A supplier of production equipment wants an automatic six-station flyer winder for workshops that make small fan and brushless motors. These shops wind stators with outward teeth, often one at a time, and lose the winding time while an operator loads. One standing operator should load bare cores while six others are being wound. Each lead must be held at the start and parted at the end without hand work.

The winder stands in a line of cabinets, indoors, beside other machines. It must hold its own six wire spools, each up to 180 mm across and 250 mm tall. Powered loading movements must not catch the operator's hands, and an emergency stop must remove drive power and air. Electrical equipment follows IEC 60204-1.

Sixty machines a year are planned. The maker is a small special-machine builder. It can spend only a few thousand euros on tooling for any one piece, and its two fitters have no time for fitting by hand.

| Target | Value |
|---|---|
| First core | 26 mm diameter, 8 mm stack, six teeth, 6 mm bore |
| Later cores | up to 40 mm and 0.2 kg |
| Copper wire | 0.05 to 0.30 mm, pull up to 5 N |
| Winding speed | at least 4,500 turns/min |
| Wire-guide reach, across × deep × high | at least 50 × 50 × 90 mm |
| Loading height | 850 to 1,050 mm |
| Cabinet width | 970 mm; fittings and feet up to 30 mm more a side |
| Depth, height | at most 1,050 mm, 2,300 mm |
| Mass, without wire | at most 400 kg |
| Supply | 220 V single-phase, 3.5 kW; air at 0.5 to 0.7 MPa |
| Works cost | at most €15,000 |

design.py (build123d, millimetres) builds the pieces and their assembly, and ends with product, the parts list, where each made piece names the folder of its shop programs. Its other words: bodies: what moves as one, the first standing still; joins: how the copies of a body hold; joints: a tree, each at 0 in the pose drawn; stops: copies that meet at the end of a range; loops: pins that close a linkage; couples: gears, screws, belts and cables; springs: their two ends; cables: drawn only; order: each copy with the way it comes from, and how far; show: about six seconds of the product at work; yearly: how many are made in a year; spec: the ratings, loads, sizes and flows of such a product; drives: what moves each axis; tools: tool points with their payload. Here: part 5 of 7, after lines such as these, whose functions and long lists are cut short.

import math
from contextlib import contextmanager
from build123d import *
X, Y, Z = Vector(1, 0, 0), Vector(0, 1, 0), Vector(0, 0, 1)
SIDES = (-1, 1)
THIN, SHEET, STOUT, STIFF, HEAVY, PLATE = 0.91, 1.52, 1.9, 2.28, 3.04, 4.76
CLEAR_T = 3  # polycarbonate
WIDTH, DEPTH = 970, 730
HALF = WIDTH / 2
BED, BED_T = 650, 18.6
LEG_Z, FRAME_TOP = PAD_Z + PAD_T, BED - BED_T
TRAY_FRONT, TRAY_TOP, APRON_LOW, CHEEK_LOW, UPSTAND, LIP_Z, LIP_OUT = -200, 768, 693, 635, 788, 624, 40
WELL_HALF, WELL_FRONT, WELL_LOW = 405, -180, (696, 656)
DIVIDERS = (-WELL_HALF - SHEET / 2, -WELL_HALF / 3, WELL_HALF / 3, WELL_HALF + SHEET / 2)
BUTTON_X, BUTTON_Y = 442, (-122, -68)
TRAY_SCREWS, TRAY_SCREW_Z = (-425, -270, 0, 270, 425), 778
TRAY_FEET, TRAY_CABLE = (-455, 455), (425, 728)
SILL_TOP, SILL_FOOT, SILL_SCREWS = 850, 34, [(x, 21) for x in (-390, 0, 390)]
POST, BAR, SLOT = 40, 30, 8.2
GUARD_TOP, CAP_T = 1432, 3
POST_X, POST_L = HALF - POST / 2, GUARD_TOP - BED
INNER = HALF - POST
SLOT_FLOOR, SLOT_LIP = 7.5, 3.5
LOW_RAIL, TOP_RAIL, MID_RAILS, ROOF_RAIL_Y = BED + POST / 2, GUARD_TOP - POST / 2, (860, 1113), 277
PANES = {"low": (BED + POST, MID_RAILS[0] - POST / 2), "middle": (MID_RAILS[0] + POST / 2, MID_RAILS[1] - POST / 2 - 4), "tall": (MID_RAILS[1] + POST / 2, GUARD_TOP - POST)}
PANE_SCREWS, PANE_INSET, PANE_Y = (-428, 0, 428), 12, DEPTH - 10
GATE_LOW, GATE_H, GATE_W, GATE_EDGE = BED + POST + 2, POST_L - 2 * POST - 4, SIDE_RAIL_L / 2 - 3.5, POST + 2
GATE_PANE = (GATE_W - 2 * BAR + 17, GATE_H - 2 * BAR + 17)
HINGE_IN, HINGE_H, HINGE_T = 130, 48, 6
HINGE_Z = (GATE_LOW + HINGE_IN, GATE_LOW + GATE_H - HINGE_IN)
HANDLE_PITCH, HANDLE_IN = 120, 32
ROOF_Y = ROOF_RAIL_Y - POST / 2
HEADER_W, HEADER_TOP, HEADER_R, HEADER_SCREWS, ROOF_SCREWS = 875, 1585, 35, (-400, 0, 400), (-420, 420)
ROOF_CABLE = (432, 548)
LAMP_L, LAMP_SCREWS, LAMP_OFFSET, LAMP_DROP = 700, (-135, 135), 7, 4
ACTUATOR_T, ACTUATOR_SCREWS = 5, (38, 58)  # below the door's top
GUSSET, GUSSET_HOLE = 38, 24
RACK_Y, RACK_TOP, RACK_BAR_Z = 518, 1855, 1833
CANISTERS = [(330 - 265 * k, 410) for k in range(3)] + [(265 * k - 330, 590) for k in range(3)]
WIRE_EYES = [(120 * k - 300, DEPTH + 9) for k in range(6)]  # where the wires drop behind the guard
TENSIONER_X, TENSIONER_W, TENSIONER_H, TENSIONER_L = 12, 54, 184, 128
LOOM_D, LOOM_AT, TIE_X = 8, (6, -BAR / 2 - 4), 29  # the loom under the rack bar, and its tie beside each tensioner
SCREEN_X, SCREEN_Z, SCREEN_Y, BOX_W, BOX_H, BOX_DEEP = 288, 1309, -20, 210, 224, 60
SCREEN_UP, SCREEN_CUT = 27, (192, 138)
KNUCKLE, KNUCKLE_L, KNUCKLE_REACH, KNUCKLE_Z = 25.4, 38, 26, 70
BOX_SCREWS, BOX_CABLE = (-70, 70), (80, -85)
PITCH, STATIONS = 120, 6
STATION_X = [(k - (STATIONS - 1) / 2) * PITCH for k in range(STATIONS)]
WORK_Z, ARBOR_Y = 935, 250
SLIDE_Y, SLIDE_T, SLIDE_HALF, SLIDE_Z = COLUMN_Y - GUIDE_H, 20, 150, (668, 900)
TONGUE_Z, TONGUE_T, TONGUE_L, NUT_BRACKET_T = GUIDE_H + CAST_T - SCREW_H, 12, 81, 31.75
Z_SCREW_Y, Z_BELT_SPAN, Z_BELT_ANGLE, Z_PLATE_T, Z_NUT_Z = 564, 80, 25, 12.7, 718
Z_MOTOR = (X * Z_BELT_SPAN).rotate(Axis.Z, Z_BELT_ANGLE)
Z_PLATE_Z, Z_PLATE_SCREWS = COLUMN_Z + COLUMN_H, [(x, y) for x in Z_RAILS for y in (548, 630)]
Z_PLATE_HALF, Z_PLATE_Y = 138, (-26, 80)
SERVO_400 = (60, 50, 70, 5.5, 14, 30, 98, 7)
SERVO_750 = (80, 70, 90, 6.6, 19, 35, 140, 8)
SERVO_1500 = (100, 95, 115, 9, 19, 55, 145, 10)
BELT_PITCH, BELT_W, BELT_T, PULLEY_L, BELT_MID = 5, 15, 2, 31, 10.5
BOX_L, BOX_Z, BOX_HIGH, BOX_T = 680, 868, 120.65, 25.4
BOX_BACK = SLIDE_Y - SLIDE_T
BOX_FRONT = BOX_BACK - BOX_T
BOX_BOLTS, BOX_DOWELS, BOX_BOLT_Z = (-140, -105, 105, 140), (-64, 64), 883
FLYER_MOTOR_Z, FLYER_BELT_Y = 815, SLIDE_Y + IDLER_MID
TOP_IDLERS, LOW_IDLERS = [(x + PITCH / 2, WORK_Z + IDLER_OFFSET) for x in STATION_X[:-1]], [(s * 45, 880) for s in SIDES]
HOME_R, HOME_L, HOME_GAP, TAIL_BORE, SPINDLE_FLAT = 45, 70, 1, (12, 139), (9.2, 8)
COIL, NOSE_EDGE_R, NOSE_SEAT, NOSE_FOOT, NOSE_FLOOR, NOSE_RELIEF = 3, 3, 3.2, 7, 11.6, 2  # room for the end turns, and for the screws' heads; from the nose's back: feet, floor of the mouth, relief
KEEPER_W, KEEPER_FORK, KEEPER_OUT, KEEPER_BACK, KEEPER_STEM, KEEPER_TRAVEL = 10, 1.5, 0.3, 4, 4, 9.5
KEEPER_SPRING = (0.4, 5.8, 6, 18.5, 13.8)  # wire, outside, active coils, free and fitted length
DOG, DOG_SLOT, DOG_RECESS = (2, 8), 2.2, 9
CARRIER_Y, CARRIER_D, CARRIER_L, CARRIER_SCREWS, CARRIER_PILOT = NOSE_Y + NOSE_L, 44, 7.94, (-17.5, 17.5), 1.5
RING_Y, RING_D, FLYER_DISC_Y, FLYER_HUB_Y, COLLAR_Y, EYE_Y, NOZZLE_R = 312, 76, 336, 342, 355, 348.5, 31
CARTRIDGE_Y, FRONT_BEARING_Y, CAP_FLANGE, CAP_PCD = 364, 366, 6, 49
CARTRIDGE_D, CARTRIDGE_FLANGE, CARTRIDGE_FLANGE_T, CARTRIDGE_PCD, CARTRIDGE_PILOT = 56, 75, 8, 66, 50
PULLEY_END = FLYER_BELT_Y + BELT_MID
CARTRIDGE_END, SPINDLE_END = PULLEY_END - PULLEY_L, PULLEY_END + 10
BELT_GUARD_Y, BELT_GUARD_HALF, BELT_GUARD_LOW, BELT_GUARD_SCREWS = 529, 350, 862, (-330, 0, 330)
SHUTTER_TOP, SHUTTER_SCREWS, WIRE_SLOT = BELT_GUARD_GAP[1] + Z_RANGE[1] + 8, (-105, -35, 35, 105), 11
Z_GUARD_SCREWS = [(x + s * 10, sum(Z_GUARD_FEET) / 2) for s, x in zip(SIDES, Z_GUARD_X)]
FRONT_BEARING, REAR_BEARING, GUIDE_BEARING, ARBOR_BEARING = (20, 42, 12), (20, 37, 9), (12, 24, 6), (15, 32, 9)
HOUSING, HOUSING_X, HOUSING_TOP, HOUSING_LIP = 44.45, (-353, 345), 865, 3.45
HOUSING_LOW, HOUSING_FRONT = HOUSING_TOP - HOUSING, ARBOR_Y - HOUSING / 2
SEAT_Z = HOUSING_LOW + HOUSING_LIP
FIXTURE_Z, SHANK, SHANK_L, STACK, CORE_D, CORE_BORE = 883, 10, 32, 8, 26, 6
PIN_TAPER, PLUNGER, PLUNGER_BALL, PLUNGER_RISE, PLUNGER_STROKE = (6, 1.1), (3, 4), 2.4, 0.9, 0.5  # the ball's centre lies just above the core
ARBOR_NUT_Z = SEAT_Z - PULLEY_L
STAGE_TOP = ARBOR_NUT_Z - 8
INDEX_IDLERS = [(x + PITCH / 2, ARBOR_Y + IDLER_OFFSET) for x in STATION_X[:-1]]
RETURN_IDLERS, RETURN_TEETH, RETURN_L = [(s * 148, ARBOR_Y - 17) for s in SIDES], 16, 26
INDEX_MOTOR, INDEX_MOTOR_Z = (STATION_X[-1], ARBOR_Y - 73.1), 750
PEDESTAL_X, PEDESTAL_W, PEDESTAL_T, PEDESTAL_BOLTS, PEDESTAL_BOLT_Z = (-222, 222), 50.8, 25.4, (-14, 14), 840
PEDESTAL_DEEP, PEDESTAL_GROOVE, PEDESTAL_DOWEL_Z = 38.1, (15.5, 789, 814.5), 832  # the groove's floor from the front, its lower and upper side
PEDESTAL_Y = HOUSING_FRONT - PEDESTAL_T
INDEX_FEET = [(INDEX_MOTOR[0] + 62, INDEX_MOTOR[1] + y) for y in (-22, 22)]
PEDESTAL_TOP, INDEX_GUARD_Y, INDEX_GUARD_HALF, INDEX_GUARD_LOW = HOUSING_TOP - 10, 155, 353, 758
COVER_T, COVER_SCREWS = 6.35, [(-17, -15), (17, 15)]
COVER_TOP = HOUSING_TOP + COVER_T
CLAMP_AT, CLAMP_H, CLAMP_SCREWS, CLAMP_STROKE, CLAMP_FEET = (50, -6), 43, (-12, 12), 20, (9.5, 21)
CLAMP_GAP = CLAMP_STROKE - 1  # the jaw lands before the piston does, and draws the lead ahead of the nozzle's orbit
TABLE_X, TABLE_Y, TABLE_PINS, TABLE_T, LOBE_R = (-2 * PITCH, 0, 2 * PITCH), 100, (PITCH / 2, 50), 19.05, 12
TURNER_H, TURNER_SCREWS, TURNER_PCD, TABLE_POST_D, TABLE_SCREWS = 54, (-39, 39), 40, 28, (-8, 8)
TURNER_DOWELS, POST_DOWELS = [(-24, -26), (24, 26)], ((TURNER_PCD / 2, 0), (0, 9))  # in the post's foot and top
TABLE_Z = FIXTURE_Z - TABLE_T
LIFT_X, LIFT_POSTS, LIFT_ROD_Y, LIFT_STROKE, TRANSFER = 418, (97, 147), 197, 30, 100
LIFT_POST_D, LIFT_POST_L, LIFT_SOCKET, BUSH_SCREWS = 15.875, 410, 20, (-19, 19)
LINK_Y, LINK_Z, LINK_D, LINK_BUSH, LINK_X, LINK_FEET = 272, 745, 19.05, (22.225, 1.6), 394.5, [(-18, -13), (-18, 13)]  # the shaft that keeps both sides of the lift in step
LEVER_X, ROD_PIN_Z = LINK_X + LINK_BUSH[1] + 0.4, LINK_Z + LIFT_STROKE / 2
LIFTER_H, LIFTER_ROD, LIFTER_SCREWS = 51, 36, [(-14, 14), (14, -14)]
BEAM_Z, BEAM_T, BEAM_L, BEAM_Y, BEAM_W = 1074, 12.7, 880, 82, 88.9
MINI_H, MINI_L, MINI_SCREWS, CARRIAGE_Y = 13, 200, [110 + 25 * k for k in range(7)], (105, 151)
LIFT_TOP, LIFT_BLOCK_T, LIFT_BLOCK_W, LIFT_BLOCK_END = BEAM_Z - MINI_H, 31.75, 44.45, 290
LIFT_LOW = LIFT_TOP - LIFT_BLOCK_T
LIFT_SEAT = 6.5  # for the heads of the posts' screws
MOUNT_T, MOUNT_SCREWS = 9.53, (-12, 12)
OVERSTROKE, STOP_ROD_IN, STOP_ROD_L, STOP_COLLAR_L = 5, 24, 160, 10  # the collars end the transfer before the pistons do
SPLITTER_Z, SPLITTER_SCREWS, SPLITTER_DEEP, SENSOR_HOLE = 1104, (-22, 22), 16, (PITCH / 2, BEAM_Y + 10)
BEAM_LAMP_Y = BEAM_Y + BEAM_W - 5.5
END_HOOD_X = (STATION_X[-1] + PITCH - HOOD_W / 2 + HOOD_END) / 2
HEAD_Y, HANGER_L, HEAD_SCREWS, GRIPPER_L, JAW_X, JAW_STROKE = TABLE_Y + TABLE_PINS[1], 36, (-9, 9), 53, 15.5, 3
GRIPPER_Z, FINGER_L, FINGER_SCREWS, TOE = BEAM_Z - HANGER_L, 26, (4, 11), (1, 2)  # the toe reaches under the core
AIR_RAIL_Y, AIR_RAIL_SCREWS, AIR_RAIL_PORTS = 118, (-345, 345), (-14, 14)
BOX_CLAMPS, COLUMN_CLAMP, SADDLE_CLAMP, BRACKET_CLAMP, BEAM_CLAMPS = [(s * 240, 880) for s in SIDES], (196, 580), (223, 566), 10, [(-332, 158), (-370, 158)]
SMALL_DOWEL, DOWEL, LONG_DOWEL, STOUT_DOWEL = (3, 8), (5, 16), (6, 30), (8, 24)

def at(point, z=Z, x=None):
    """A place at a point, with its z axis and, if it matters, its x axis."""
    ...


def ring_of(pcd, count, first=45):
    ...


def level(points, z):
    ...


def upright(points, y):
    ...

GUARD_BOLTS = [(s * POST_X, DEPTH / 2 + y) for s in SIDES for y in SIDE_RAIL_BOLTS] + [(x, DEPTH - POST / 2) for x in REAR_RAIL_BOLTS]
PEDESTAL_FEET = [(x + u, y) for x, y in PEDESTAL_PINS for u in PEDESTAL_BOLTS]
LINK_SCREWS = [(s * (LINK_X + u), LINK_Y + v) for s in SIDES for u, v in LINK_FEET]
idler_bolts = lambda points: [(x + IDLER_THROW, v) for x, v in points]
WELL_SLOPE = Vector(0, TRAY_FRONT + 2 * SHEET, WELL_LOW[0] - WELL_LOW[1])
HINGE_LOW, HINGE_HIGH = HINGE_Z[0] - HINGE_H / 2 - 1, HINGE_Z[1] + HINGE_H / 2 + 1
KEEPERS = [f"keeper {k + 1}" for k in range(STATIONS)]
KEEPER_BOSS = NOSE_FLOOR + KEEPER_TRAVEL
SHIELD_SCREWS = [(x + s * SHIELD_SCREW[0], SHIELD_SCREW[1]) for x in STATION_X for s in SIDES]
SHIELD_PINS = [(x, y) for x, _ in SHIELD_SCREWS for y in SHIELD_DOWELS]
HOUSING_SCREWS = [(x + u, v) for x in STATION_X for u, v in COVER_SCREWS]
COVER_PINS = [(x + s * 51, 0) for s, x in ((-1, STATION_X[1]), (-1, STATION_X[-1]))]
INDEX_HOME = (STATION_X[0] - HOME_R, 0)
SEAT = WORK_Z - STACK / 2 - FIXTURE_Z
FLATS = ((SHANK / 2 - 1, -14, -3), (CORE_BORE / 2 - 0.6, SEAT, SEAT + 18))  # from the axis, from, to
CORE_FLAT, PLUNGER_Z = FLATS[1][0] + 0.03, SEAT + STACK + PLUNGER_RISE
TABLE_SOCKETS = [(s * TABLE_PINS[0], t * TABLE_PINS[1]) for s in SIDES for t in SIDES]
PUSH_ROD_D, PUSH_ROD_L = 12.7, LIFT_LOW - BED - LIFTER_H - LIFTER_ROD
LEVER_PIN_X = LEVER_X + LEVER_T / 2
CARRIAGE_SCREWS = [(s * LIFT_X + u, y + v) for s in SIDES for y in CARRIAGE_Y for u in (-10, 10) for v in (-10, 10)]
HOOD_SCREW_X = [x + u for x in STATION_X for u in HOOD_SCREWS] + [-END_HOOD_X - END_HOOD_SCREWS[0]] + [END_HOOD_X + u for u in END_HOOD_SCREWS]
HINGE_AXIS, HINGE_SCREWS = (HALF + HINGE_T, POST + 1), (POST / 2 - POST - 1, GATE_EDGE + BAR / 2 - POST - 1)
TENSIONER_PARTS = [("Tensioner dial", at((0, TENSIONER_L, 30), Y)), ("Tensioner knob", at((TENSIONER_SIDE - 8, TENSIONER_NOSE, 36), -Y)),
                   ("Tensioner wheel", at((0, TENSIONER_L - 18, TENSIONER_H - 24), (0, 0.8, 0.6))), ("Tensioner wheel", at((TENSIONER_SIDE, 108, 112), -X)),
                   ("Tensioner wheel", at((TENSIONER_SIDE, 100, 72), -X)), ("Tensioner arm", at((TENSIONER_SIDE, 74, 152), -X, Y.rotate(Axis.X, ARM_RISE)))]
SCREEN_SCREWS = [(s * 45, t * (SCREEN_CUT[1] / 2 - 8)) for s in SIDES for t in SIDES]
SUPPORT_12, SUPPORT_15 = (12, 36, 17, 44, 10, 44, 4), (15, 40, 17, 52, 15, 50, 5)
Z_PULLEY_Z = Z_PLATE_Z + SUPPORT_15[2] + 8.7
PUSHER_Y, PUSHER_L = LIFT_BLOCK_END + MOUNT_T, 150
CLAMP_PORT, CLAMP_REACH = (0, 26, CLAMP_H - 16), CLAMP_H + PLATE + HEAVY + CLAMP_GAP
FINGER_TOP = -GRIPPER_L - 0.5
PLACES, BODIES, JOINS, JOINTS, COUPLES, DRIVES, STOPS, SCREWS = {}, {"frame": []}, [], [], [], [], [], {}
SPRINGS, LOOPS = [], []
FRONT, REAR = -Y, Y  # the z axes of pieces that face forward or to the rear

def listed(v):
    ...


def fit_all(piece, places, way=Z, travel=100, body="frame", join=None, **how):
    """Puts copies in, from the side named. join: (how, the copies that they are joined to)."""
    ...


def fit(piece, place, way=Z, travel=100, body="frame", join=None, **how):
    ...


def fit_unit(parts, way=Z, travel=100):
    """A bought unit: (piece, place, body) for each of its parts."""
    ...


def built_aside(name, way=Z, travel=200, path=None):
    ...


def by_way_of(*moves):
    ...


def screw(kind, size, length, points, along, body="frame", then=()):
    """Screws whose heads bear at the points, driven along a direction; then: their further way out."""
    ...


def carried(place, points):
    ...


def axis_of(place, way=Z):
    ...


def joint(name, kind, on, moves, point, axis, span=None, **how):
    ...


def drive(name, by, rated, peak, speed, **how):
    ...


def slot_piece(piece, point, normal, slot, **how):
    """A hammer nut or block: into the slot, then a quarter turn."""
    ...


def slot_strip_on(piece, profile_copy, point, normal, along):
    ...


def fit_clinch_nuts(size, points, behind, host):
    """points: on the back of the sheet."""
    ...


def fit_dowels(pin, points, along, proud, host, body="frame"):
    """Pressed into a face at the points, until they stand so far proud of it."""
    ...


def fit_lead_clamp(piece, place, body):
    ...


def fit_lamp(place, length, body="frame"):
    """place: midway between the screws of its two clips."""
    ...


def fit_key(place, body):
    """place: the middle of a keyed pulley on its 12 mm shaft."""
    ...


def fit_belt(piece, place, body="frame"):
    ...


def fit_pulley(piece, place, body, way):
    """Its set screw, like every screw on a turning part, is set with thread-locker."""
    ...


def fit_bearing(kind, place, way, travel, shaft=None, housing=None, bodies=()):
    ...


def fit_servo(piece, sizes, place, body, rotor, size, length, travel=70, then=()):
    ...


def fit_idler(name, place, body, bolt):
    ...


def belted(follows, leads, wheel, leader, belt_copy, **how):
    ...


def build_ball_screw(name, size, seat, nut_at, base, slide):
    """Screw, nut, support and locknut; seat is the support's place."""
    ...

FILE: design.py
def build_z_drive():
    seat = at((0, Z_SCREW_Y, Z_PLATE_Z), -Z, -X)
    flange_at = seat.position + Z_MOTOR
    build_ball_screw("Z", 20, seat, at((0, Z_SCREW_Y, Z_NUT_Z + NUT_BRACKET_T)), "column", "head")
    with built_aside("Z drive", Z, 260):
        fit("Z plate", at(seat.position), body="column")
        motor = fit_servo("Servo 750", SERVO_750, at(flange_at), "column", "Z motor", 6, 30)
        seats = carried(at(flange_at), level(ring_of(SERVO_750[2], 4), Z_PLATE_T))
        fit_all("Wide washer", [at(p) for p in seats], Z, 20, "column")
        fit_all("Locking nut M6", [at(p + Z * 1.6) for p in seats], Z, 20, "column")
        driver = fit_pulley("Z motor pulley", at((flange_at.X, flange_at.Y, Z_PULLEY_Z + 2 * BELT_MID), -Z), "Z motor", Z)
        edge = at((0, Z_SCREW_Y + Z_PLATE_Y[0], Z_PLATE_Z), FRONT)
        fit("Shutter", edge, -Y, 20, "column")
        screw("Button", 4, 10, carried(edge, [(x, Z_PLATE_T / 2, CLEAR_T) for x in SHUTTER_SCREWS]), Y, "column")
    screw("Cap", 6, 25, level(Z_PLATE_SCREWS, Z_PLATE_Z + Z_PLATE_T), -Z, "column")
    screw("Cap", 5, 25, carried(seat, level(ring_of(SUPPORT_15[5], 4), SUPPORT_15[4])), Z, "column", (-Z * 8, Y * 250))
    fit_key(at((0, Z_SCREW_Y, Z_PULLEY_Z + PULLEY_L / 2), Z, -X), "Z screw")
    driven = fit_pulley("Z screw pulley", at((0, Z_SCREW_Y, Z_PULLEY_Z), Z, -X), "Z screw", Z)
    loop = fit_belt("Z belt", at((0, Z_SCREW_Y, Z_PULLEY_Z + BELT_MID)), "column")
    joint("Z motor", "hinge", "column", "Z motor", flange_at, -Z)
    belted("Z motor", "Z screw", driver, driven, loop)
    drive("Z", motor, 2600, 7800, 150, brake=True)  # 2.39 N m on a 5 mm lead at 87 %


def build_belt_guards():
    place, top = at((0, Z_SCREW_Y, Z_PLATE_Z + Z_PLATE_T)), BOX_Z + BOX_HIGH
    fit("Z guard", place, Z, 60, "column")
    screw("Button", 4, 8, carried(place, level(Z_GUARD_SCREWS, SHEET)), -Z, "column")
    fit("Belt guard", at((0, 0, top)), Z, 150, "head")
    screw("Button", 4, 10, [(x, BOX_BACK - BOX_T / 2, top + CLEAR_T) for x in BELT_GUARD_SCREWS], -Z, "head")


def fit_home_switch(face, wall, body):
    """face: its place, 1 off the disc; its lock nut bears on the wall."""
    fit("Home switch", face, -axis_of(face), HOME_L - wall + 5, body)
    fit("Switch nut", face * at((0, 0, wall), -Z), -axis_of(face), wall + 5, body)


def station_joint(name, k):
    return name if k == (0 if name == "flyer" else STATIONS - 1) else f"{name} {k + 1}"


def build_guide(k, rotor, shaft):
    """The nose is a change part: it comes off to the front, by two screws, with its keeper and spring."""
    guide, keeper, back = f"guide {k + 1}", KEEPERS[k], Vector(STATION_X[k], CARRIER_Y, WORK_Z)
    with built_aside(f"carrier {k + 1}", -Y, 40):
        carrier = fit("Guide carrier", at(back, REAR, Z), body=guide)
        fit_bearing("Guide", at(back - Y * CARRIER_PILOT, REAR, Z), -Y, 20, shaft, carrier, (rotor, guide))
    ends = back - Y * (KEEPER_BOSS - KEEPER_SPRING[4]), back - Y * KEEPER_BOSS
    with built_aside(guide, -Y, 30):
        nose = fit("Guide nose", at(back, X, -Y), body=guide)
        spring = fit("Keeper spring", at(ends[0], FRONT), -Y, 30, guide)
        tongue = fit("Guide keeper", at(back, FRONT, Z), -Y, 35, keeper)
        dog = fit("Keeper dog", at(back + (-DOG[1] / 2, DOG[0] / 2 - NOSE_RELIEF, 0), X), X, 12, keeper, ("press", tongue))
    screw("Cap", 3, 10, [back + (0, NOSE_SEAT - NOSE_FOOT, v) for v in CARRIER_SCREWS], Y, guide)
    joint(guide, "hinge", rotor, guide, back, Y, holds_by=[dog, shaft], after={keeper: KEEPER_TRAVEL / 2})
    joint(keeper, "slide", guide, keeper, back, Y, (0, KEEPER_TRAVEL), holds_by="load")  # the tooth pushes it in, against 1.3 to 3.8 N
    STOPS.extend([{"joint": keeper, "at": 0, "between": [dog, nose]}, {"joint": keeper, "at": KEEPER_TRAVEL, "between": [tongue, nose]}])
    SPRINGS.append({"copy": spring, "from": [guide, listed(ends[0])], "to": [keeper, listed(ends[1])]})


def build_flyers():
    fit("Flyer box", at((0, BOX_BACK, WORK_Z), FRONT), -Y, 40, "head")
    screw("Cap", 8, 40, [(x, BOX_FRONT, BOX_BOLT_Z) for x in BOX_BOLTS], Y, "head")
    motor = fit_servo("Servo 1500", SERVO_1500, at((0, BOX_BACK, FLYER_MOTOR_Z), REAR, Z), "head", "flyer motor", 8, 25)
    driver = fit_pulley("Flyer motor pulley", at((0, FLYER_BELT_Y - BELT_MID, FLYER_MOTOR_Z), REAR, Z), "flyer motor", Y)
    joint("flyer motor", "hinge", "head", "flyer motor", (0, BOX_BACK, FLYER_MOTOR_Z), Y)
    fit_all("Idler spacer", [at(p, REAR) for p in upright(idler_bolts(TOP_IDLERS), BOX_BACK)], Y, 30, "head")
    rollers = [fit_idler(f"flyer idler {k + 1}", at((x, SLIDE_Y, z), REAR), "head", 60 if z > WORK_Z else 40) for k, (x, z) in enumerate(TOP_IDLERS + LOW_IDLERS)]
    fit_home_switch(at((STATION_X[0], PULLEY_END - HOME_GAP, WORK_Z + HOME_R), FRONT), PULLEY_END - HOME_GAP - BOX_BACK, "head")
    for piece, (x, z) in zip(("Switch lead clamp", "Flyer lead clamp"), BOX_CLAMPS):
        fit_lead_clamp(piece, at((x, BOX_FRONT, z), FRONT), "head")
    wheels = []
    for k, x in enumerate(STATION_X):
        rotor, on = f"flyer {k + 1}", lambda y, way=REAR: at((x, y, WORK_Z), way, Z)
        with built_aside(f"cartridge {k + 1}", -Y, 110):
            case = fit("Cartridge", on(BOX_FRONT), body="head")
            with built_aside(f"spindle {k + 1}", -Y, 180):
                shaft = fit("Spindle", on(FRONT_BEARING_Y), body=rotor)
                for j in range(2):
                    fit_bearing("Front", on(FRONT_BEARING_Y + j * FRONT_BEARING[2]), Y, 180, shaft, case, (rotor, "head"))
                fit("Spindle spacer", on(FRONT_BEARING_Y + 2 * FRONT_BEARING[2]), Y, 150, rotor)
                fit("Tail eyelet", on(SPINDLE_END), Y, 15, rotor, ("glue", shaft))
                fit("Spindle eyelet", at((x, EYE_Y, WORK_Z + 9.5)), Z, 15, rotor, ("glue", shaft))
            fit_bearing("Rear", on(CARTRIDGE_END - REAR_BEARING[2]), Y, 70, shaft, None, (rotor, "head"))
            fit("Bearing cap", on(CARTRIDGE_Y), -Y, 60, "head")
            screw("Button", 3, 12, carried(on(CARTRIDGE_Y), level(ring_of(CAP_PCD, 3, 0), -CAP_FLANGE)), Y, "head")
        screw("Cap", 5, 20, carried(on(BOX_FRONT), level(ring_of(CARTRIDGE_PCD, 3, 180), -CARTRIDGE_FLANGE_T)), Y, "head")
        wheels.append(fit_pulley("Spindle pulley", on(PULLEY_END, FRONT), rotor, Y))
        if k == 0:
            fit("Flyer home disc", on(PULLEY_END), Y, 20, rotor)
        fit("Locknut M20", on(PULLEY_END + SHEET * (k == 0)), Y, 20, rotor)
        ring = fit("Flyer", on(COLLAR_Y), -Y, 50, rotor)
        screw("Set", 5, 6, [(x, EYE_Y, WORK_Z - SPINDLE_FLAT[0] - 6)], Z, rotor)
        fit("Balance pin", on(FLYER_DISC_Y) * Location((-NOZZLE_R, 0, 0)), -Y, 45, rotor, ("press", ring))
        fit("Hub eyelet", at((x, EYE_Y, WORK_Z + 17)), Z, 30, rotor, ("glue", ring))
        fit("Nozzle", at((x, FLYER_HUB_Y, WORK_Z + NOZZLE_R), REAR), body=rotor, join=("glue", ring), **by_way_of(Y * 42, Z * 30))
        joint(station_joint("flyer", k), "hinge", "head", rotor, (x, FRONT_BEARING_Y, WORK_Z), Y)
        build_guide(k, rotor, shaft)
    loop = fit_belt("Flyer belt", at((0, FLYER_BELT_Y, WORK_Z), FRONT), "head")
    for k in range(1, STATIONS):
        belted(station_joint("flyer", k), "flyer", wheels[k], wheels[0], loop)
    for k, roller in enumerate(rollers):
        belted(f"flyer idler {k + 1}", "flyer", roller, wheels[0], loop, crossed=True)
    belted("flyer motor", "flyer", driver, wheels[0], loop)
    drive("flyer", motor, 2.86, 8.6, 30000)  # 4.77 N m at 3000 rpm, stepped up 40:24


def build_link():
    """The two lift cylinders, and a shaft across the bed with a forked lever for each one's push rod."""
    for place in [at((s * LIFT_X, LIFT_ROD_Y, BED)) for s in SIDES]:
        lifter = fit_unit([("Lift cylinder", place, "frame"), ("Lift piston", place, "lift")])
        screw("Cap", 5, 60, carried(place, level(LIFTER_SCREWS, LIFTER_H)), -Z)
    drive("lift", lifter, 490, 680, 200)  # both 25 mm cylinders together; one of the pair is named
    centre, pin = Vector(0, LINK_Y, LINK_Z), Vector(0, LIFT_ROD_Y, ROD_PIN_Z)
    arm = (pin - centre).normalized()
    with built_aside("link", Z, 150):
        shaft = fit("Link shaft", at(centre, X, arm), body="link")
        for s in SIDES:
            with built_aside(f"link bracket {s}", X * s, 40):
                bracket = fit("Link bracket", at((s * LINK_X, LINK_Y, BED), Z, X * s))
                fit("Link bush", at(centre + X * s * LINK_X, X * s), X * s, 15, join=("press", bracket))
            fit("Link lever", at(centre + X * s * LEVER_PIN_X, X, arm), X * s, 25, "link")
            fit_dowels(LONG_DOWEL, [centre + X * s * LEVER_PIN_X], X.cross(arm), LONG_DOWEL[1] / 2, shaft, "link")
    screw("Cap", 5, 12, level(LINK_SCREWS, BED + PLATE), -Z)
    joint("link", "hinge", "frame", "link", centre, X)
    LOOPS.append({"between": ["link", "lift"], "type": "slot", "at": listed(pin + X * LEVER_PIN_X), "axis": listed(X), "along": listed(arm)})


def build_station(k):
    """Wire clamp, fixture and core of one arbor."""
    x, rotor, clamp, plunger = STATION_X[k], f"arbor {k + 1}", f"clamp {k + 1}", f"plunger {k + 1}"
    foot = Vector(x + CLAMP_AT[0], ARBOR_Y + CLAMP_AT[1], COVER_TOP)
    place = at((foot.X, foot.Y - PLATE - CLAMP_H, WORK_Z), REAR)
    fit("Clamp bracket", at(foot), Z, 90)
    screw("Button", 4, 10, [foot + (0, v, PLATE) for v in CLAMP_FEET], -Z)
    cylinder = fit_unit([("Clamp cylinder", place, "frame"), ("Clamp piston", place, clamp)], -Y, 40)
    anvil = fit("Clamp anvil", place * Location((0, 0, CLAMP_H + PLATE)), Y, 35)
    screw("Button", 3, 16, carried(place, [(0, v, CLAMP_H + PLATE + HEAVY) for v in CLAMP_SCREWS]), -Y, then=(X * 20, Z * 100))
    jaw = fit("Clamp jaw", place * Location((0, 0, CLAMP_REACH)), Y, 20, clamp)
    joint(clamp, "slide", "frame", clamp, place.position, Y, (-CLAMP_GAP, 0))
    STOPS.append({"joint": clamp, "at": -CLAMP_GAP, "between": [jaw, anvil]})
    drive(clamp, cylinder, 78, 113, 200)  # 16 mm bore, pulling against its 8 N spring, at 0.5 and 0.7 MPa
    mouth = at((x, ARBOR_Y + FLATS[1][0], FIXTURE_Z + PLUNGER_Z), REAR)
    with built_aside(f"fixture {k + 1}", Z, 40):
        pin = fit("Fixture", at((x, ARBOR_Y, FIXTURE_Z), Z, Y), body=rotor)  # its flats face the rear, as those in the tables' rear row do
        case, ball = fit_unit([("Ball plunger", mouth, rotor), ("Plunger ball", mouth, plunger)], Y, 10)
    screw("Set", 4, 6, [(x, ARBOR_Y + FLATS[0][0] + 6, FIXTURE_Z - 7)], -Y, rotor)
    fit("Core", at((x, ARBOR_Y, FIXTURE_Z + SEAT), Z, Y), Z, 30, rotor, ("rests", pin), aside={ball: listed(-Y * PLUNGER_STROKE)})
    JOINS.append([case, pin, "press"])
    joint(plunger, "slide", rotor, plunger, mouth.position, -Y, (0, PLUNGER_STROKE), holds_by=[ball, case])


def build_index():
    on, in_row = lambda x, z, way=Z: at((x, ARBOR_Y, z), way, X), lambda points, z: [(x, ARBOR_Y + y, z) for x, y in points]
    wheels = []
    with built_aside("index unit", path=[Z * 15, -Y * 20, Z * 300]):
        housing = fit("Index housing", on(0, HOUSING_TOP))
        rings = []
        for k, x in enumerate(STATION_X):
            bodies = (f"arbor {k + 1}", "frame")
            low = fit_bearing("Arbor", on(x, SEAT_Z), Z, 50, None, housing, bodies)
            fit("Arbor spacer", on(x, SEAT_Z + ARBOR_BEARING[2]), Z, 45)
            fit("Arbor sleeve", on(x, SEAT_Z + ARBOR_BEARING[2]), Z, 45, bodies[0])
            rings.append((low[0], fit_bearing("Arbor", on(x, HOUSING_TOP - ARBOR_BEARING[2]), Z, 20, None, housing, bodies)[0]))
        fit_dowels(DOWEL, in_row(COVER_PINS, HOUSING_TOP), -Z, COVER_T, housing)
        fit_dowels(LONG_DOWEL, [(x, HOUSING_FRONT, PEDESTAL_DOWEL_Z) for x in PEDESTAL_X], Y, LONG_DOWEL[1] / 2, housing)
        cover = fit("Index cover", on(0, HOUSING_TOP), Z, 20)
        screw("Countersunk", 4, 16, in_row(HOUSING_SCREWS, COVER_TOP), -Z)
        fit_dowels(SMALL_DOWEL, in_row(SHIELD_PINS, COVER_TOP), -Z, STIFF, cover)
        fit_home_switch(on(INDEX_HOME[0], ARBOR_NUT_Z + HOME_GAP), HOUSING_LOW - ARBOR_NUT_Z - HOME_GAP, "frame")
        for k, x in enumerate(STATION_X):
            rotor = f"arbor {k + 1}"
            fit("Arbor", at((x, ARBOR_Y, HOUSING_TOP), Z, Y), Z, 130, rotor, ("press", *rings[k]))
            wheels.append(fit_pulley("Arbor pulley", at((x, ARBOR_Y, ARBOR_NUT_Z), Z, -Y), rotor, -Z))
            joint(station_joint("index", k), "hinge", "frame", rotor, (x, ARBOR_Y, HOUSING_TOP), Z)
            for piece in ("Left shield", "Right shield"):
                fit(piece, on(x, COVER_TOP), Z, 90)
        screw("Button", 4, 8, in_row(SHIELD_SCREWS, COVER_TOP + STIFF), -Z)
        rollers = [fit_idler(f"index idler {k + 1}", at((x, y, HOUSING_LOW), -Z), "frame", 40) for k, (x, y) in enumerate(INDEX_IDLERS)]
        for x, y in RETURN_IDLERS:
            name, place = f"index idler {len(rollers) + 1}", at((x, y, HOUSING_LOW), -Z)
            rollers.append(fit_unit([("Return axle", place, "frame"), ("Return idler", place, name)], -Y, 40)[1])
            screw("Cap", 5, 35, carried(place, [(0, 0, RETURN_L)]), Z)
            joint(name, "hinge", "frame", name, place.position, Z)
        fit("Index home disc", at((STATION_X[0], ARBOR_Y, ARBOR_NUT_Z), -Z, -X), -Z, 50, "arbor 1")
        for k, x in enumerate(STATION_X):
            fit("Locknut M15", on(x, ARBOR_NUT_Z - SHEET * (k == 0), -Z), -Z, 50, f"arbor {k + 1}")
        fit_key(at((STATION_X[-1], ARBOR_Y, STAGE_TOP - PULLEY_L / 2), Z, Y), f"arbor {STATIONS}")
        driven = fit_pulley("Index pulley", at((STATION_X[-1], ARBOR_Y, STAGE_TOP), -Z, Y), f"arbor {STATIONS}", -Z)
        fit_all("Pedestal", [at((x, PEDESTAL_Y, BED)) for x in PEDESTAL_X], -Y, 40)
        screw("Cap", 8, 40, [(x, PEDESTAL_Y, PEDESTAL_BOLT_Z) for x, _ in PEDESTAL_FEET], Y)
    screw("Cap", 8, 35, level(PEDESTAL_FEET, FRAME_TOP), Z, then=(-Z * 60, -Y * 300))
    with built_aside("index motor", -Y, 80):
        place = at((*INDEX_MOTOR, INDEX_MOTOR_Z))
        fit_clinch_nuts(5, carried(place, level(ring_of(SERVO_400[2], 4), HEAVY)), Z, fit("Index bracket", place))
        motor = fit_servo("Servo 400", SERVO_400, at(place.position, Z, Y), "frame", "index motor", 5, 12)
        driver = fit_pulley("Index motor pulley", at((*INDEX_MOTOR, STAGE_TOP), -Z, Y), "index motor", Z)
    screw("Cap", 5, 12, level(INDEX_FEET, BED + HEAVY), -Z)
    joint("index motor", "hinge", "frame", "index motor", place.position, Z)
    loop = fit_belt("Arbor belt", on(0, ARBOR_NUT_Z + BELT_MID))
    belted("index motor", "index", driver, driven, fit_belt("Index belt", on(STATION_X[-1], STAGE_TOP - BELT_MID)))
    for k in range(STATIONS - 1):
        belted(station_joint("index", k), "index", wheels[k], wheels[-1], loop)
    for k, roller in enumerate(rollers):
        belted(f"index idler {k + 1}", "index", roller, wheels[-1], loop)
    drive("index", motor, 3.8, 11.4, 1800)  # 1.27 N m through 20:60
    fit("Index guard", at((0, 0, PEDESTAL_TOP)), -Y, 80)
    screw("Button", 4, 8, [(x, HOUSING_FRONT - PEDESTAL_T / 2, PEDESTAL_TOP + SHEET) for x in PEDESTAL_X], -Z)
    for k in range(STATIONS):
        build_station(k)


def build_tables():
    for k, x in enumerate(TABLE_X):
        name, place = f"table {k + 1}", at((x, TABLE_Y, BED))
        turner = fit_unit([("Turner", place, "frame"), ("Turner table", place, name)])
        screw("Cap", 6, 35, [(x + u, TABLE_Y, BED + 25) for u in TURNER_SCREWS], -Z)
        with built_aside(f"table post {k + 1}", Z, 30):
            post = fit("Table post", at((x, TABLE_Y, BED + TURNER_H)), body=name)
            for (u, v), z, along in zip(POST_DOWELS, (BED + TURNER_H, TABLE_Z + 3), (Z, -Z)):
                fit_dowels(DOWEL, [(x + u, TABLE_Y + v, z)], along, DOWEL[1] / 2, post, name)
        screw("Cap", 5, 16, carried(place, level(ring_of(TURNER_PCD, 4), TURNER_H + 8)), -Z, name)
        with built_aside(name, Z, 60):
            fit("Table", at((x, TABLE_Y, TABLE_Z)), body=name)
            for t in SIDES:
                spots = [Vector(x + u, TABLE_Y + v, FIXTURE_Z) for u, v in TABLE_SOCKETS if v * t > 0]
                fit_all("Table pin", [at(p, Z, Y * t) for p in spots], Z, 40, name)
                screw("Set", 4, 6, [p + Vector(0, t * (FLATS[0][0] + 6), -TABLE_T / 2) for p in spots], Y * -t, name)
        screw("Cap", 6, 30, [(x + u, TABLE_Y, FIXTURE_Z) for u in TABLE_SCREWS], -Z, name)
        joint(name, "hinge", "frame", name, place.position, Z, (0, 180))
        drive(name, turner, 1.8, 2.5, 180)


def build_beam():
    pushers = []
    for s in SIDES:
        x = s * LIFT_X
        fit_all("Ball bushing", [at((x, y, BED)) for y in LIFT_POSTS], Z, 30)
        screw("Cap", 4, 16, [(x, y + v, BED + 6) for y in LIFT_POSTS for v in BUSH_SCREWS], -Z)
        rod = fit("Push rod", at((x, LIFT_ROD_Y, LIFT_LOW)), Z, 30, "lift")
        fit_dowels(LONG_DOWEL, [(x + s * PUSH_ROD_D / 2, LIFT_ROD_Y, ROD_PIN_Z)], X * -s, 0, rod, "lift")
        with built_aside(f"lift block {s}", Z, 100):
            head = fit("Lift block", at((x, BEAM_Y, LIFT_TOP)), body="lift")
            fit_all("Lift post", [at((x, y, LIFT_LOW + LIFT_SOCKET)) for y in LIFT_POSTS], -Z, 30, "lift", ("press", head))
            screw("Cap", 6, 16, [(x, y, LIFT_TOP - LIFT_SEAT) for y in LIFT_POSTS], -Z, "lift")
        screw("Cap", 6, 35, [(x, LIFT_ROD_Y, LIFT_TOP - LIFT_SEAT)], -Z, "lift")
        fit("Mini rail", at((x, BEAM_Y, LIFT_TOP), Z, Y), Z, 30, "lift")
        screw("Cap", 3, 10, [(x, y, LIFT_TOP + 3.5) for y in MINI_SCREWS], -Z, "lift")
        for y in CARRIAGE_Y[::-1]:
            fit("Mini carriage", at((x, y, LIFT_TOP), Z, Y), -Y, 100, "beam")
    fit("Beam", at((0, BEAM_Y, BEAM_Z)), Z, 30, "beam")
    screw("Cap", 3, 16, level(CARRIAGE_SCREWS, BEAM_Z + BEAM_T), -Z, "beam")
    for s in SIDES:
        axis = Vector(s * LIFT_X, PUSHER_Y, BEAM_Z + BEAM_T / 2)
        on_rod = lambda y, way: at((s * (LIFT_X - STOP_ROD_IN), y, axis.Z), way)
        fit("Stop rod", on_rod(BEAM_Y + BEAM_W - 12, FRONT), Y, 20, "beam")
        fit("Nut M6", on_rod(BEAM_Y + BEAM_W, REAR), Y, STOP_ROD_L, "beam")
        far = fit("Stop collar", on_rod(LIFT_BLOCK_END - TRANSFER, FRONT), Y, STOP_ROD_L, "beam")
        mount = fit("Cylinder mount", at(axis - Y * MOUNT_T * (s < 0), Y * -s, X * s), Y, 40, "lift")
        screw("Cap", 6, 20, [(s * LIFT_X + u, PUSHER_Y, LIFT_LOW + LIFT_BLOCK_T / 2) for u in MOUNT_SCREWS], -Y, "lift")
        near = fit("Stop collar", on_rod(PUSHER_Y, REAR), Y, 30, "beam")
        pushers.append(fit_unit([("Transfer cylinder", at(axis, FRONT, -Z), "lift"), ("Transfer piston", at(axis, FRONT, -Z), "beam")], Y, 160))
    STOPS.extend([{"joint": "transfer", "at": 0, "between": [near, mount]}, {"joint": "transfer", "at": TRANSFER, "between": [far, mount]}])
    joint("lift", "slide", "frame", "lift", (0, LIFT_POSTS[0], BED), Z, (-LIFT_STROKE, 0))
    joint("transfer", "slide", "lift", "beam", (0, sum(CARRIAGE_Y) / 2, BEAM_Z), Y, (0, TRANSFER))
    drive("transfer", pushers[0], 160, 225, 300)  # both 16 mm cylinders together, pulling; one of the pair is named
    fit("Air rail", at((0, AIR_RAIL_Y, BEAM_Z + BEAM_T)), Z, 30, "beam")
    screw("Cap", 4, 25, [(x, AIR_RAIL_Y, BEAM_Z + BEAM_T + 16) for x in AIR_RAIL_SCREWS], -Z, "beam")
    for k, x in enumerate(STATION_X):
        place, jaws = at((x, HEAD_Y, GRIPPER_Z)), {s: f"jaw {k + 1} {'right' if s > 0 else 'left'}" for s in SIDES}
        with built_aside(f"hanger {k + 1}", -Z, 20):
            hanger = fit("Hanger", at((x, HEAD_Y, BEAM_Z)), body="beam")
            for z, along, proud in ((BEAM_Z, -Z, 8), (GRIPPER_Z, Z, 4)):
                fit_dowels(DOWEL, [(x, HEAD_Y, z)], along, proud, hanger, "beam")
        with built_aside(f"gripper {k + 1}", path=[-Z * 6, Y * 40]):
            parts = fit_unit([("Gripper", place, "beam")] + [("Gripper jaw", at(place.position, Z, X * s), jaws[s]) for s in SIDES])
            for s, jaw in zip(SIDES, parts[1:]):
                fit("Finger", at((x + s * JAW_X, HEAD_Y, GRIPPER_Z + FINGER_TOP), X * s, Y * s), X * s, 20, jaws[s])
                screw("Button", 3, 8, [(x + s * (JAW_X + PLATE - TOE[0]), HEAD_Y, GRIPPER_Z + FINGER_TOP - v) for v in FINGER_SCREWS], X * -s, jaws[s])
                joint(jaws[s], "slide", "beam", jaws[s], place.position - Z * GRIPPER_L, X * -s, (0, JAW_STROKE))
                drive(jaws[s], (parts[0], jaw), 34, 47, 50)
        screw("Cap", 4, 55, [(x + u, HEAD_Y, BEAM_Z + BEAM_T) for u in HEAD_SCREWS], -Z, "beam")
    fit_lamp(at((0, BEAM_LAMP_Y, BEAM_Z)), 10, "beam")
    for piece, (x, y) in zip(("Tube clamp", "Signal lead clamp"), BEAM_CLAMPS):
        fit_lead_clamp(piece, at((x, y, BEAM_Z + BEAM_T), Z, Y), "beam")
    for k, x in enumerate(STATION_X):
        with built_aside(f"hood {k + 1}", -Y, 100):
            fit("Hood" if k else "Long hood", at((x, BEAM_Y, BEAM_Z)), body="beam")
            fit("Sensor splitter", at((x, BEAM_Y, SPLITTER_Z)), Y, 100, "beam")
            screw("Button", 4, 8, [(x + u, BEAM_Y - SHEET, SPLITTER_Z) for u in SPLITTER_SCREWS], Y, "beam")
    fit("End hood", at((END_HOOD_X, BEAM_Y, BEAM_Z)), -Y, 100, "beam")
    screw("Button", 4, 8, [(x, BEAM_Y - SHEET, BEAM_Z + BEAM_T / 2) for x in HOOD_SCREW_X], Y, "beam")


def fit_gusset(corner, first, second, on_bar=False):
    """Its legs run along two slots; each leg's normal is the other's direction. on_bar: the first leg lies on a 30 mm profile."""
    legs = ((first, second, on_bar), (second, first, False))
    for along, normal, small in legs:
        slot_piece("Small slot nut" if small else "Slot nut", Vector(corner) + along * GUSSET_HOLE, normal, along)
    fit("Gusset", at(corner, second, first), first + second, 30)
    for along, normal, small in legs:
        screw("Cap", 5, 12 if small else 16, [Vector(corner) + along * GUSSET_HOLE + normal * 5], -normal, then=[(first + second) * 20])


def build_guard():
    rear_y, head = DEPTH - POST / 2, SLOT_FLOOR
    with built_aside("sill", -Y, 60):
        fit_clinch_nuts(5, [(x, HEAVY, TRAY_SCREW_Z) for x in TRAY_SCREWS], Y, fit("Sill", at((0, 0, BED))))
    screw("Button", 5, 12, level(SILL_SCREWS, BED + HEAVY), -Z)
    low_rear = fit("Low rear rail", at((-INNER, rear_y, LOW_RAIL), X, Z), Y, 60)
    low = {s: fit("Low side rail", at((s * POST_X, POST, LOW_RAIL), Y, Z), X * s, 60) for s in SIDES}
    screw("Cap", 6, 35, level(GUARD_BOLTS, LOW_RAIL + head), -Z)
    front = {s: fit("Front post", at((s * POST_X, POST / 2, BED)), -Y, 60) for s in SIDES}
    rear = {s: fit("Right rear post" if s > 0 else "Left rear post", at((s * POST_X, rear_y, BED)), Y, 60) for s in SIDES}
    top = {s: fit("Top side rail", at((s * POST_X, POST, TOP_RAIL), Y, X * s)) for s in SIDES}
    for way, y in ((Y, POST / 2 - head), (-Y, rear_y + head)):
        screw("Button", 8, 40, [(s * POST_X, y, z) for s in SIDES for z in (LOW_RAIL, TOP_RAIL)], way)
    mid = [fit("Cross rail", at((-INNER, rear_y, z), X), Y, 60) for z in MID_RAILS]
    top_rear, brow = fit_all("Cross rail", [at((-INNER, y, TOP_RAIL), X) for y in (rear_y, ROOF_RAIL_Y)])
    for s in SIDES:
        screw("Button", 8, 40, [(s * (POST_X + head), rear_y, z) for z in MID_RAILS] + [(s * (POST_X + head), ROOF_RAIL_Y, TOP_RAIL)], X * -s)
        fit_gusset((s * INNER, DEPTH - POST, TOP_RAIL), X * -s, -Y)
    for which, rails in (("low", (low_rear, mid[0])), ("tall", (mid[1], top_rear))):
        for z, up, rail in zip(PANES[which], (Z, -Z), rails):
            for x in PANE_SCREWS:
                slot_piece("Pane block", (x, rear_y, z), up, X, join=("clamp", rail))
        fit(f"{which.capitalize()} pane", at((0, PANE_Y, sum(PANES[which]) / 2), REAR), Y, 30)
        screw("Button", 5, 12, [(x, PANE_Y + PLATE, z + up * PANE_INSET) for x in PANE_SCREWS for z, up in zip(PANES[which], (1, -1))], -Y)
    for x in LAMP_SCREWS:
        slot_piece("Slot nut", (x, ROOF_RAIL_Y, GUARD_TOP - POST), -Z, X)
    fit_lamp(at((0, ROOF_RAIL_Y, GUARD_TOP - POST), Z, -X), 10)
    for s in SIDES:
        spot = Vector(s * INNER, DEPTH / 2, TOP_RAIL)
        slot_piece("Slot nut", spot, X * -s, Y)
        fit("Door switch", at(spot, X * -s, Y * -s), X * -s, 30)
        screw("Button", 5, 16, [spot - X * s * 6], X * s)
        for post, y in ((front[s], POST / 2), (rear[s], rear_y)):
            fit("End cap", at((s * POST_X, y, GUARD_TOP)), Z, 20, join=("press", post))
            for piece, z in (("End strip", BED), ("Middle strip", HINGE_LOW + HINGE_H + 2), ("End strip", HINGE_HIGH)):
                slot_strip_on(piece, post, (s * HALF, y, z), X * s, Z)
        slot_strip_on("Front strip", front[s], (s * POST_X, 0, UPSTAND + 1), -Y, Z)
        slot_strip_on("Post strip", rear[s], (s * POST_X, DEPTH, BED), Y, Z)
        for rail, z in ((low[s], LOW_RAIL), (top[s], TOP_RAIL)):
            slot_strip_on("Side rail strip", rail, (s * HALF, POST + 1, z), X * s, Y)
        slot_strip_on("Brow strip", top[s], (s * INNER, POST + 1, TOP_RAIL), X * -s, Y)
    slot_strip_on("Inner strip", front[-1], (-INNER, POST / 2, SILL_TOP + 1), X, Z)
    for rail, y, z, normal in ((low_rear, DEPTH, LOW_RAIL, Y), (mid[0], DEPTH, MID_RAILS[0], Y), (mid[1], DEPTH, MID_RAILS[1], Y), (top_rear, DEPTH, TOP_RAIL, Y), (brow, ROOF_Y, TOP_RAIL, -Y)):
        slot_strip_on("Cross rail strip", rail, (1 - INNER, y, z), normal, X)

def build_side_door(s, t):
    """s: the side; t: +1 for the front door, which reaches to the rear from its hinges."""
    name = f"{'right' if s > 0 else 'left'} {'front' if t > 0 else 'rear'} door"
    y_of, x, out, on = lambda u: DEPTH / 2 + t * (u - DEPTH / 2), s * (HALF - BAR / 2), X * s, Y * t
    mid_z, stiles = GATE_LOW + GATE_H / 2, (y_of(GATE_EDGE + BAR / 2), y_of(GATE_EDGE + GATE_W - BAR / 2))
    rails = (GATE_LOW + BAR / 2, GATE_LOW + GATE_H - BAR / 2)
    hinges = [at((s * HINGE_AXIS[0], y_of(HINGE_AXIS[1]), z), Z * s * t, out) for z in HINGE_Z]
    for z in HINGE_Z:
        slot_piece("Slot nut", (s * HALF, y_of(POST / 2), z), out, Z)
    with built_aside(name, out, 80):
        fit("Hinge stile", at((x, stiles[0], GATE_LOW + GATE_H * (s * t > 0)), Z * -s * t, on), body=name)
        for z, inward in zip(rails, (Z, -Z)):
            fit("Door rail", at((x, y_of(GATE_EDGE + BAR), z), on, inward), on, 30, name)
        screw("Cap", 6, 35, [(x, stiles[0] - t * 6, z) for z in rails], on, name)
        fit("Door pane", at((x, sum(stiles) / 2, mid_z), out, on), on, 300, name)
        fit("Meeting stile", at((x, stiles[1], GATE_LOW + GATE_H * (s * t > 0)), Z * -s * t, -on), on, 30, name)
        screw("Cap", 6, 35, [(x, stiles[1] + t * 6, z) for z in rails], -on, name)
        inside = at((s * (HALF - BAR), stiles[1], GATE_LOW + GATE_H), -out, Y * -s)
        closing = fit("Door actuator", inside, -out, 20, name)
        screw("Button", 4, 10, carried(inside, [(0, -v, ACTUATOR_T) for v in ACTUATOR_SCREWS]), out, name)
        grip_y = sum(stiles) / 2 + t * (GATE_PANE[0] / 2 - HANDLE_IN)
        fit("Handle", at((x + s * PLATE / 2, grip_y, mid_z), out), out, 40, name)
        seats = [Vector(x - s * PLATE / 2, grip_y, mid_z + v * HANDLE_PITCH / 2) for v in SIDES]
        fit_all("Wide washer", [at(p, -out) for p in seats], -out, 30, name)
        screw("Button", 6, 16, [p - out * 1.6 for p in seats], out, name)
        leaves = [fit_unit([("Hinge post leaf", place, "frame"), ("Hinge door leaf", place, name)], out, 30) for place in hinges]
        screw("Countersunk", 5, 20, [(s * HINGE_AXIS[0], stiles[0], z) for z in HINGE_Z], -out, name)
    screw("Countersunk", 5, 16, [(s * HINGE_AXIS[0], y_of(POST / 2), z) for z in HINGE_Z], -out)
    joint(name, "hinge", "frame", name, hinges[0].position, Z * -s * t, (0, 180), holds_by="hand")
    STOPS.extend([{"joint": name, "at": 0, "between": [closing, f"Door switch-{1 + (s > 0)}"]}, {"joint": name, "at": 180, "between": leaves[0][::-1]}])


def build_roof():
    roof = GUARD_TOP + HEAVY
    for x, y in [(x, ROOF_RAIL_Y) for x in HEADER_SCREWS] + [(x, DEPTH - POST / 2) for x in ROOF_SCREWS]:
        slot_piece("Slot nut", (x, y, GUARD_TOP), Z, X)
    with built_aside("roof", Z, 60):
        fit("Roof grommet", at((*ROOF_CABLE, roof)), Z, 20, join=("snap", fit("Roof", at((0, 0, GUARD_TOP)))))
    fit("Header", at((0, ROOF_Y, roof)), -Y, 60)
    screw("Button", 5, 16, [(x, ROOF_RAIL_Y, roof + HEAVY) for x in HEADER_SCREWS], -Z)
    under = MID_RAILS[1] - POST / 2
    for x in ROOF_SCREWS:
        slot_piece("Slot nut", (x, DEPTH - POST / 2, under), -Z, X)
    for z, up, length in ((roof, Z, 16), (under, -Z, 12)):
        with built_aside(f"wire bar {z:.0f}", Y, 60):
            bar = fit("Wire bar", at((0, 0, z), up, X * up.Z))
            fit_all("Tail eyelet", [at(p, up) for p in level(WIRE_EYES, z + up.Z * STOUT)], up, 15, join=("glue", bar))
        screw("Button", 5, length, [(x, DEPTH - POST / 2, z + up.Z * STOUT) for x in ROOF_SCREWS], -up)
    for place in [at(p) for p in level(CANISTERS, roof)]:  # they stand loose, and slide out under the rack for a change of spool
        base, tube, lid = fit_unit([(piece, place, "frame") for piece in ("Canister base", "Canister", "Canister lid")], Z, 30)
        JOINS.extend([[base, "Roof-1", "rests"], [tube, base, "press"], [lid, tube, "rests"]])  # sold as a set: the tube is pushed onto its base
    with built_aside("rack", Z, 450):
        bar = fit("Rack bar", at((-INNER, RACK_Y, RACK_BAR_Z), X, Z))
        for x in STATION_X:
            seat = at((x + TENSIONER_X, RACK_Y, RACK_BAR_Z + BAR / 2))
            case, *parts = fit_unit([("Tensioner", seat, "frame")] + [(piece, seat * place, "frame") for piece, place in TENSIONER_PARTS], Z, 40)
            JOINS.extend([part, case, "press"] for part in parts)
        screw("Cap", 6, 30, [(x + TENSIONER_X, RACK_Y, RACK_BAR_Z - 6) for x in STATION_X], Z)
        posts = {s: fit("Rack post", at((s * POST_X, RACK_Y, GUARD_TOP), Z, X * s), X * s, 30) for s in SIDES}
        for s in SIDES:
            screw("Cap", 6, 40, [(s * (POST_X + SLOT_FLOOR), RACK_Y, RACK_BAR_Z)], X * -s)
            fit_gusset((s * INNER, RACK_Y, RACK_BAR_Z - BAR / 2), X * -s, -Z, True)
    for s in SIDES:
        fit("End cap", at((s * POST_X, RACK_Y, RACK_TOP)), Z, 20, join=("press", posts[s]))
        slot_strip_on("Rack side strip", posts[s], (s * HALF, RACK_Y, GUARD_TOP), X * s, Z)
        slot_strip_on("Cross rail strip", bar, (1 - INNER, RACK_Y + s * BAR / 2, RACK_BAR_Z), Y * s, X)
        for t in SIDES:
            fit_gusset((s * POST_X, RACK_Y + t * POST / 2, GUARD_TOP), Y * t, Z)
            slot_strip_on("Rack strip", posts[s], (s * POST_X, RACK_Y + t * POST / 2, GUARD_TOP + GUSSET + 2), Y * t, Z)
    fit_all("Cable tie", [at((x + TENSIONER_X + TIE_X, RACK_Y, RACK_BAR_Z)) for x in STATION_X], None, join=("tie", bar), in_place="tied")


def build_screen():
    face, pivot_x = at((SCREEN_X, SCREEN_Y, SCREEN_Z), REAR), INNER - KNUCKLE_REACH
    seats = [Vector(INNER, POST / 2, SCREEN_Z + s * (KNUCKLE_Z + KNUCKLE)) for s in SIDES]
    for p in seats:
        slot_piece("Slot nut", p, -X, Z)
    fit_all("Knuckle", [at(p, -X) for p in seats], -X, 30)
    screw("Cap", 5, 16, [p - X * 8 for p in seats], X, then=[-X * 30])
    with built_aside("screen", -Y, 100):
        box = fit("Screen box", face)
        lugs = [Vector(SCREEN_X + BOX_W / 2, POST / 2, SCREEN_Z + s * KNUCKLE_Z) for s in SIDES]
        fit_all("Knuckle", [at(p, X) for p in lugs], X, 30)
        screw("Cap", 5, 16, [p + X * 8 for p in lugs], -X, then=[X * 30])
        fit_all("Nut M5", [at(p - X * SHEET, -X) for p in lugs], -X, 12)
        panel_at = face * Location((0, -SCREEN_UP, 0))
        fit_unit([("Touchscreen glass", panel_at, "frame"), ("Touchscreen", panel_at, "frame")], -Y, 40)
        fit_all("Screen clip", [panel_at * at((u, v, 28), Z, X if v > 0 else -X) for u, v in SCREEN_SCREWS], Y, 60)
        screw("Button", 4, 8, carried(panel_at, level(SCREEN_SCREWS, 31)), -Y)
        fit("Name plate", at((SCREEN_X, SCREEN_Y, SCREEN_Z - BOX_H / 2 + 34), FRONT), -Y, 20, join=("glue", box))
        with built_aside("screen lid", Y, 30):
            lid = fit("Screen lid", face * Location((0, 0, BOX_DEEP)))
            for s in SIDES:
                fit_clinch_nuts(4, [(SCREEN_X + x, SCREEN_Y + BOX_DEEP - 13, SCREEN_Z + s * (BOX_H / 2 - SHEET - STOUT)) for x in BOX_SCREWS], Z * -s, lid)
        fit("Sheet grommet", face * Location((BOX_CABLE[0], -BOX_CABLE[1], BOX_DEEP)), Y, 20, join=("snap", lid))
        for s in SIDES:
            screw("Button", 4, 8, [(SCREEN_X + x, SCREEN_Y + BOX_DEEP - 13, SCREEN_Z + s * BOX_H / 2) for x in BOX_SCREWS], Z * -s)
    for s in SIDES:
        screw("Cap", 6, 60, [(pivot_x, POST / 2, SCREEN_Z + s * (KNUCKLE_Z + 1.5 * KNUCKLE))], Z * -s)
        fit("Locking nut M6", at((pivot_x, POST / 2, SCREEN_Z + s * (KNUCKLE_Z - KNUCKLE / 2)), Z * -s), Z * -s, 15)


def build_tray():
    with built_aside("tray", -Y, 60):
        top = fit("Tray top", at((0, 0, TRAY_TOP)))
        ribs = fit_all("Tray divider", [at((x, 0, TRAY_TOP), X, Y) for x in DIVIDERS], -Z, 120, join=("weld", top))
        cheeks = fit_all("Tray cheek", [at((s * (HALF - SHEET / 2), 0, TRAY_TOP), X, Y) for s in SIDES], -Z, 150, join=("weld", top))
        fit("Tray floor", at((0, -SHEET, WELL_LOW[1] ), X.cross(WELL_SLOPE), X), -Z, 60, join=("weld", *ribs))
        fit("Tray back", at((0, 0, TRAY_TOP)), Y, 60, join=("weld", top, *cheeks))
        for s, caps in zip(SIDES, (("Green cap", "Red cap"), ("Green cap", "Blue cap"))):
            for y, cap in zip(BUTTON_Y, caps):
                fit("Legend plate", at((s * BUTTON_X, y, TRAY_TOP)), Z, 20)
                place = at((s * BUTTON_X, y, TRAY_TOP + 1))
                fit_unit([("Stop button" if cap == "Red cap" else "Button", place, "frame"), (cap, place, "frame")], Z, 60)
                fit("Button nut", at((s * BUTTON_X, y, TRAY_TOP - SHEET), -Z), -Z, 60)
    screw("Button", 5, 10, [(x, -SHEET, TRAY_SCREW_Z) for x in TRAY_SCREWS], Y)
    screw("Button", 5, 10, [(x, -SHEET, BED - BED_T / 2) for x in TRAY_FEET], Y, then=[-Y * 220])
    fit_all("Tray grommet", [at((s * TRAY_CABLE[0], HEAVY, TRAY_CABLE[1]), REAR) for s in SIDES], join=("snap", "Tray back-1"), **by_way_of(Y * 50, Z * 800))
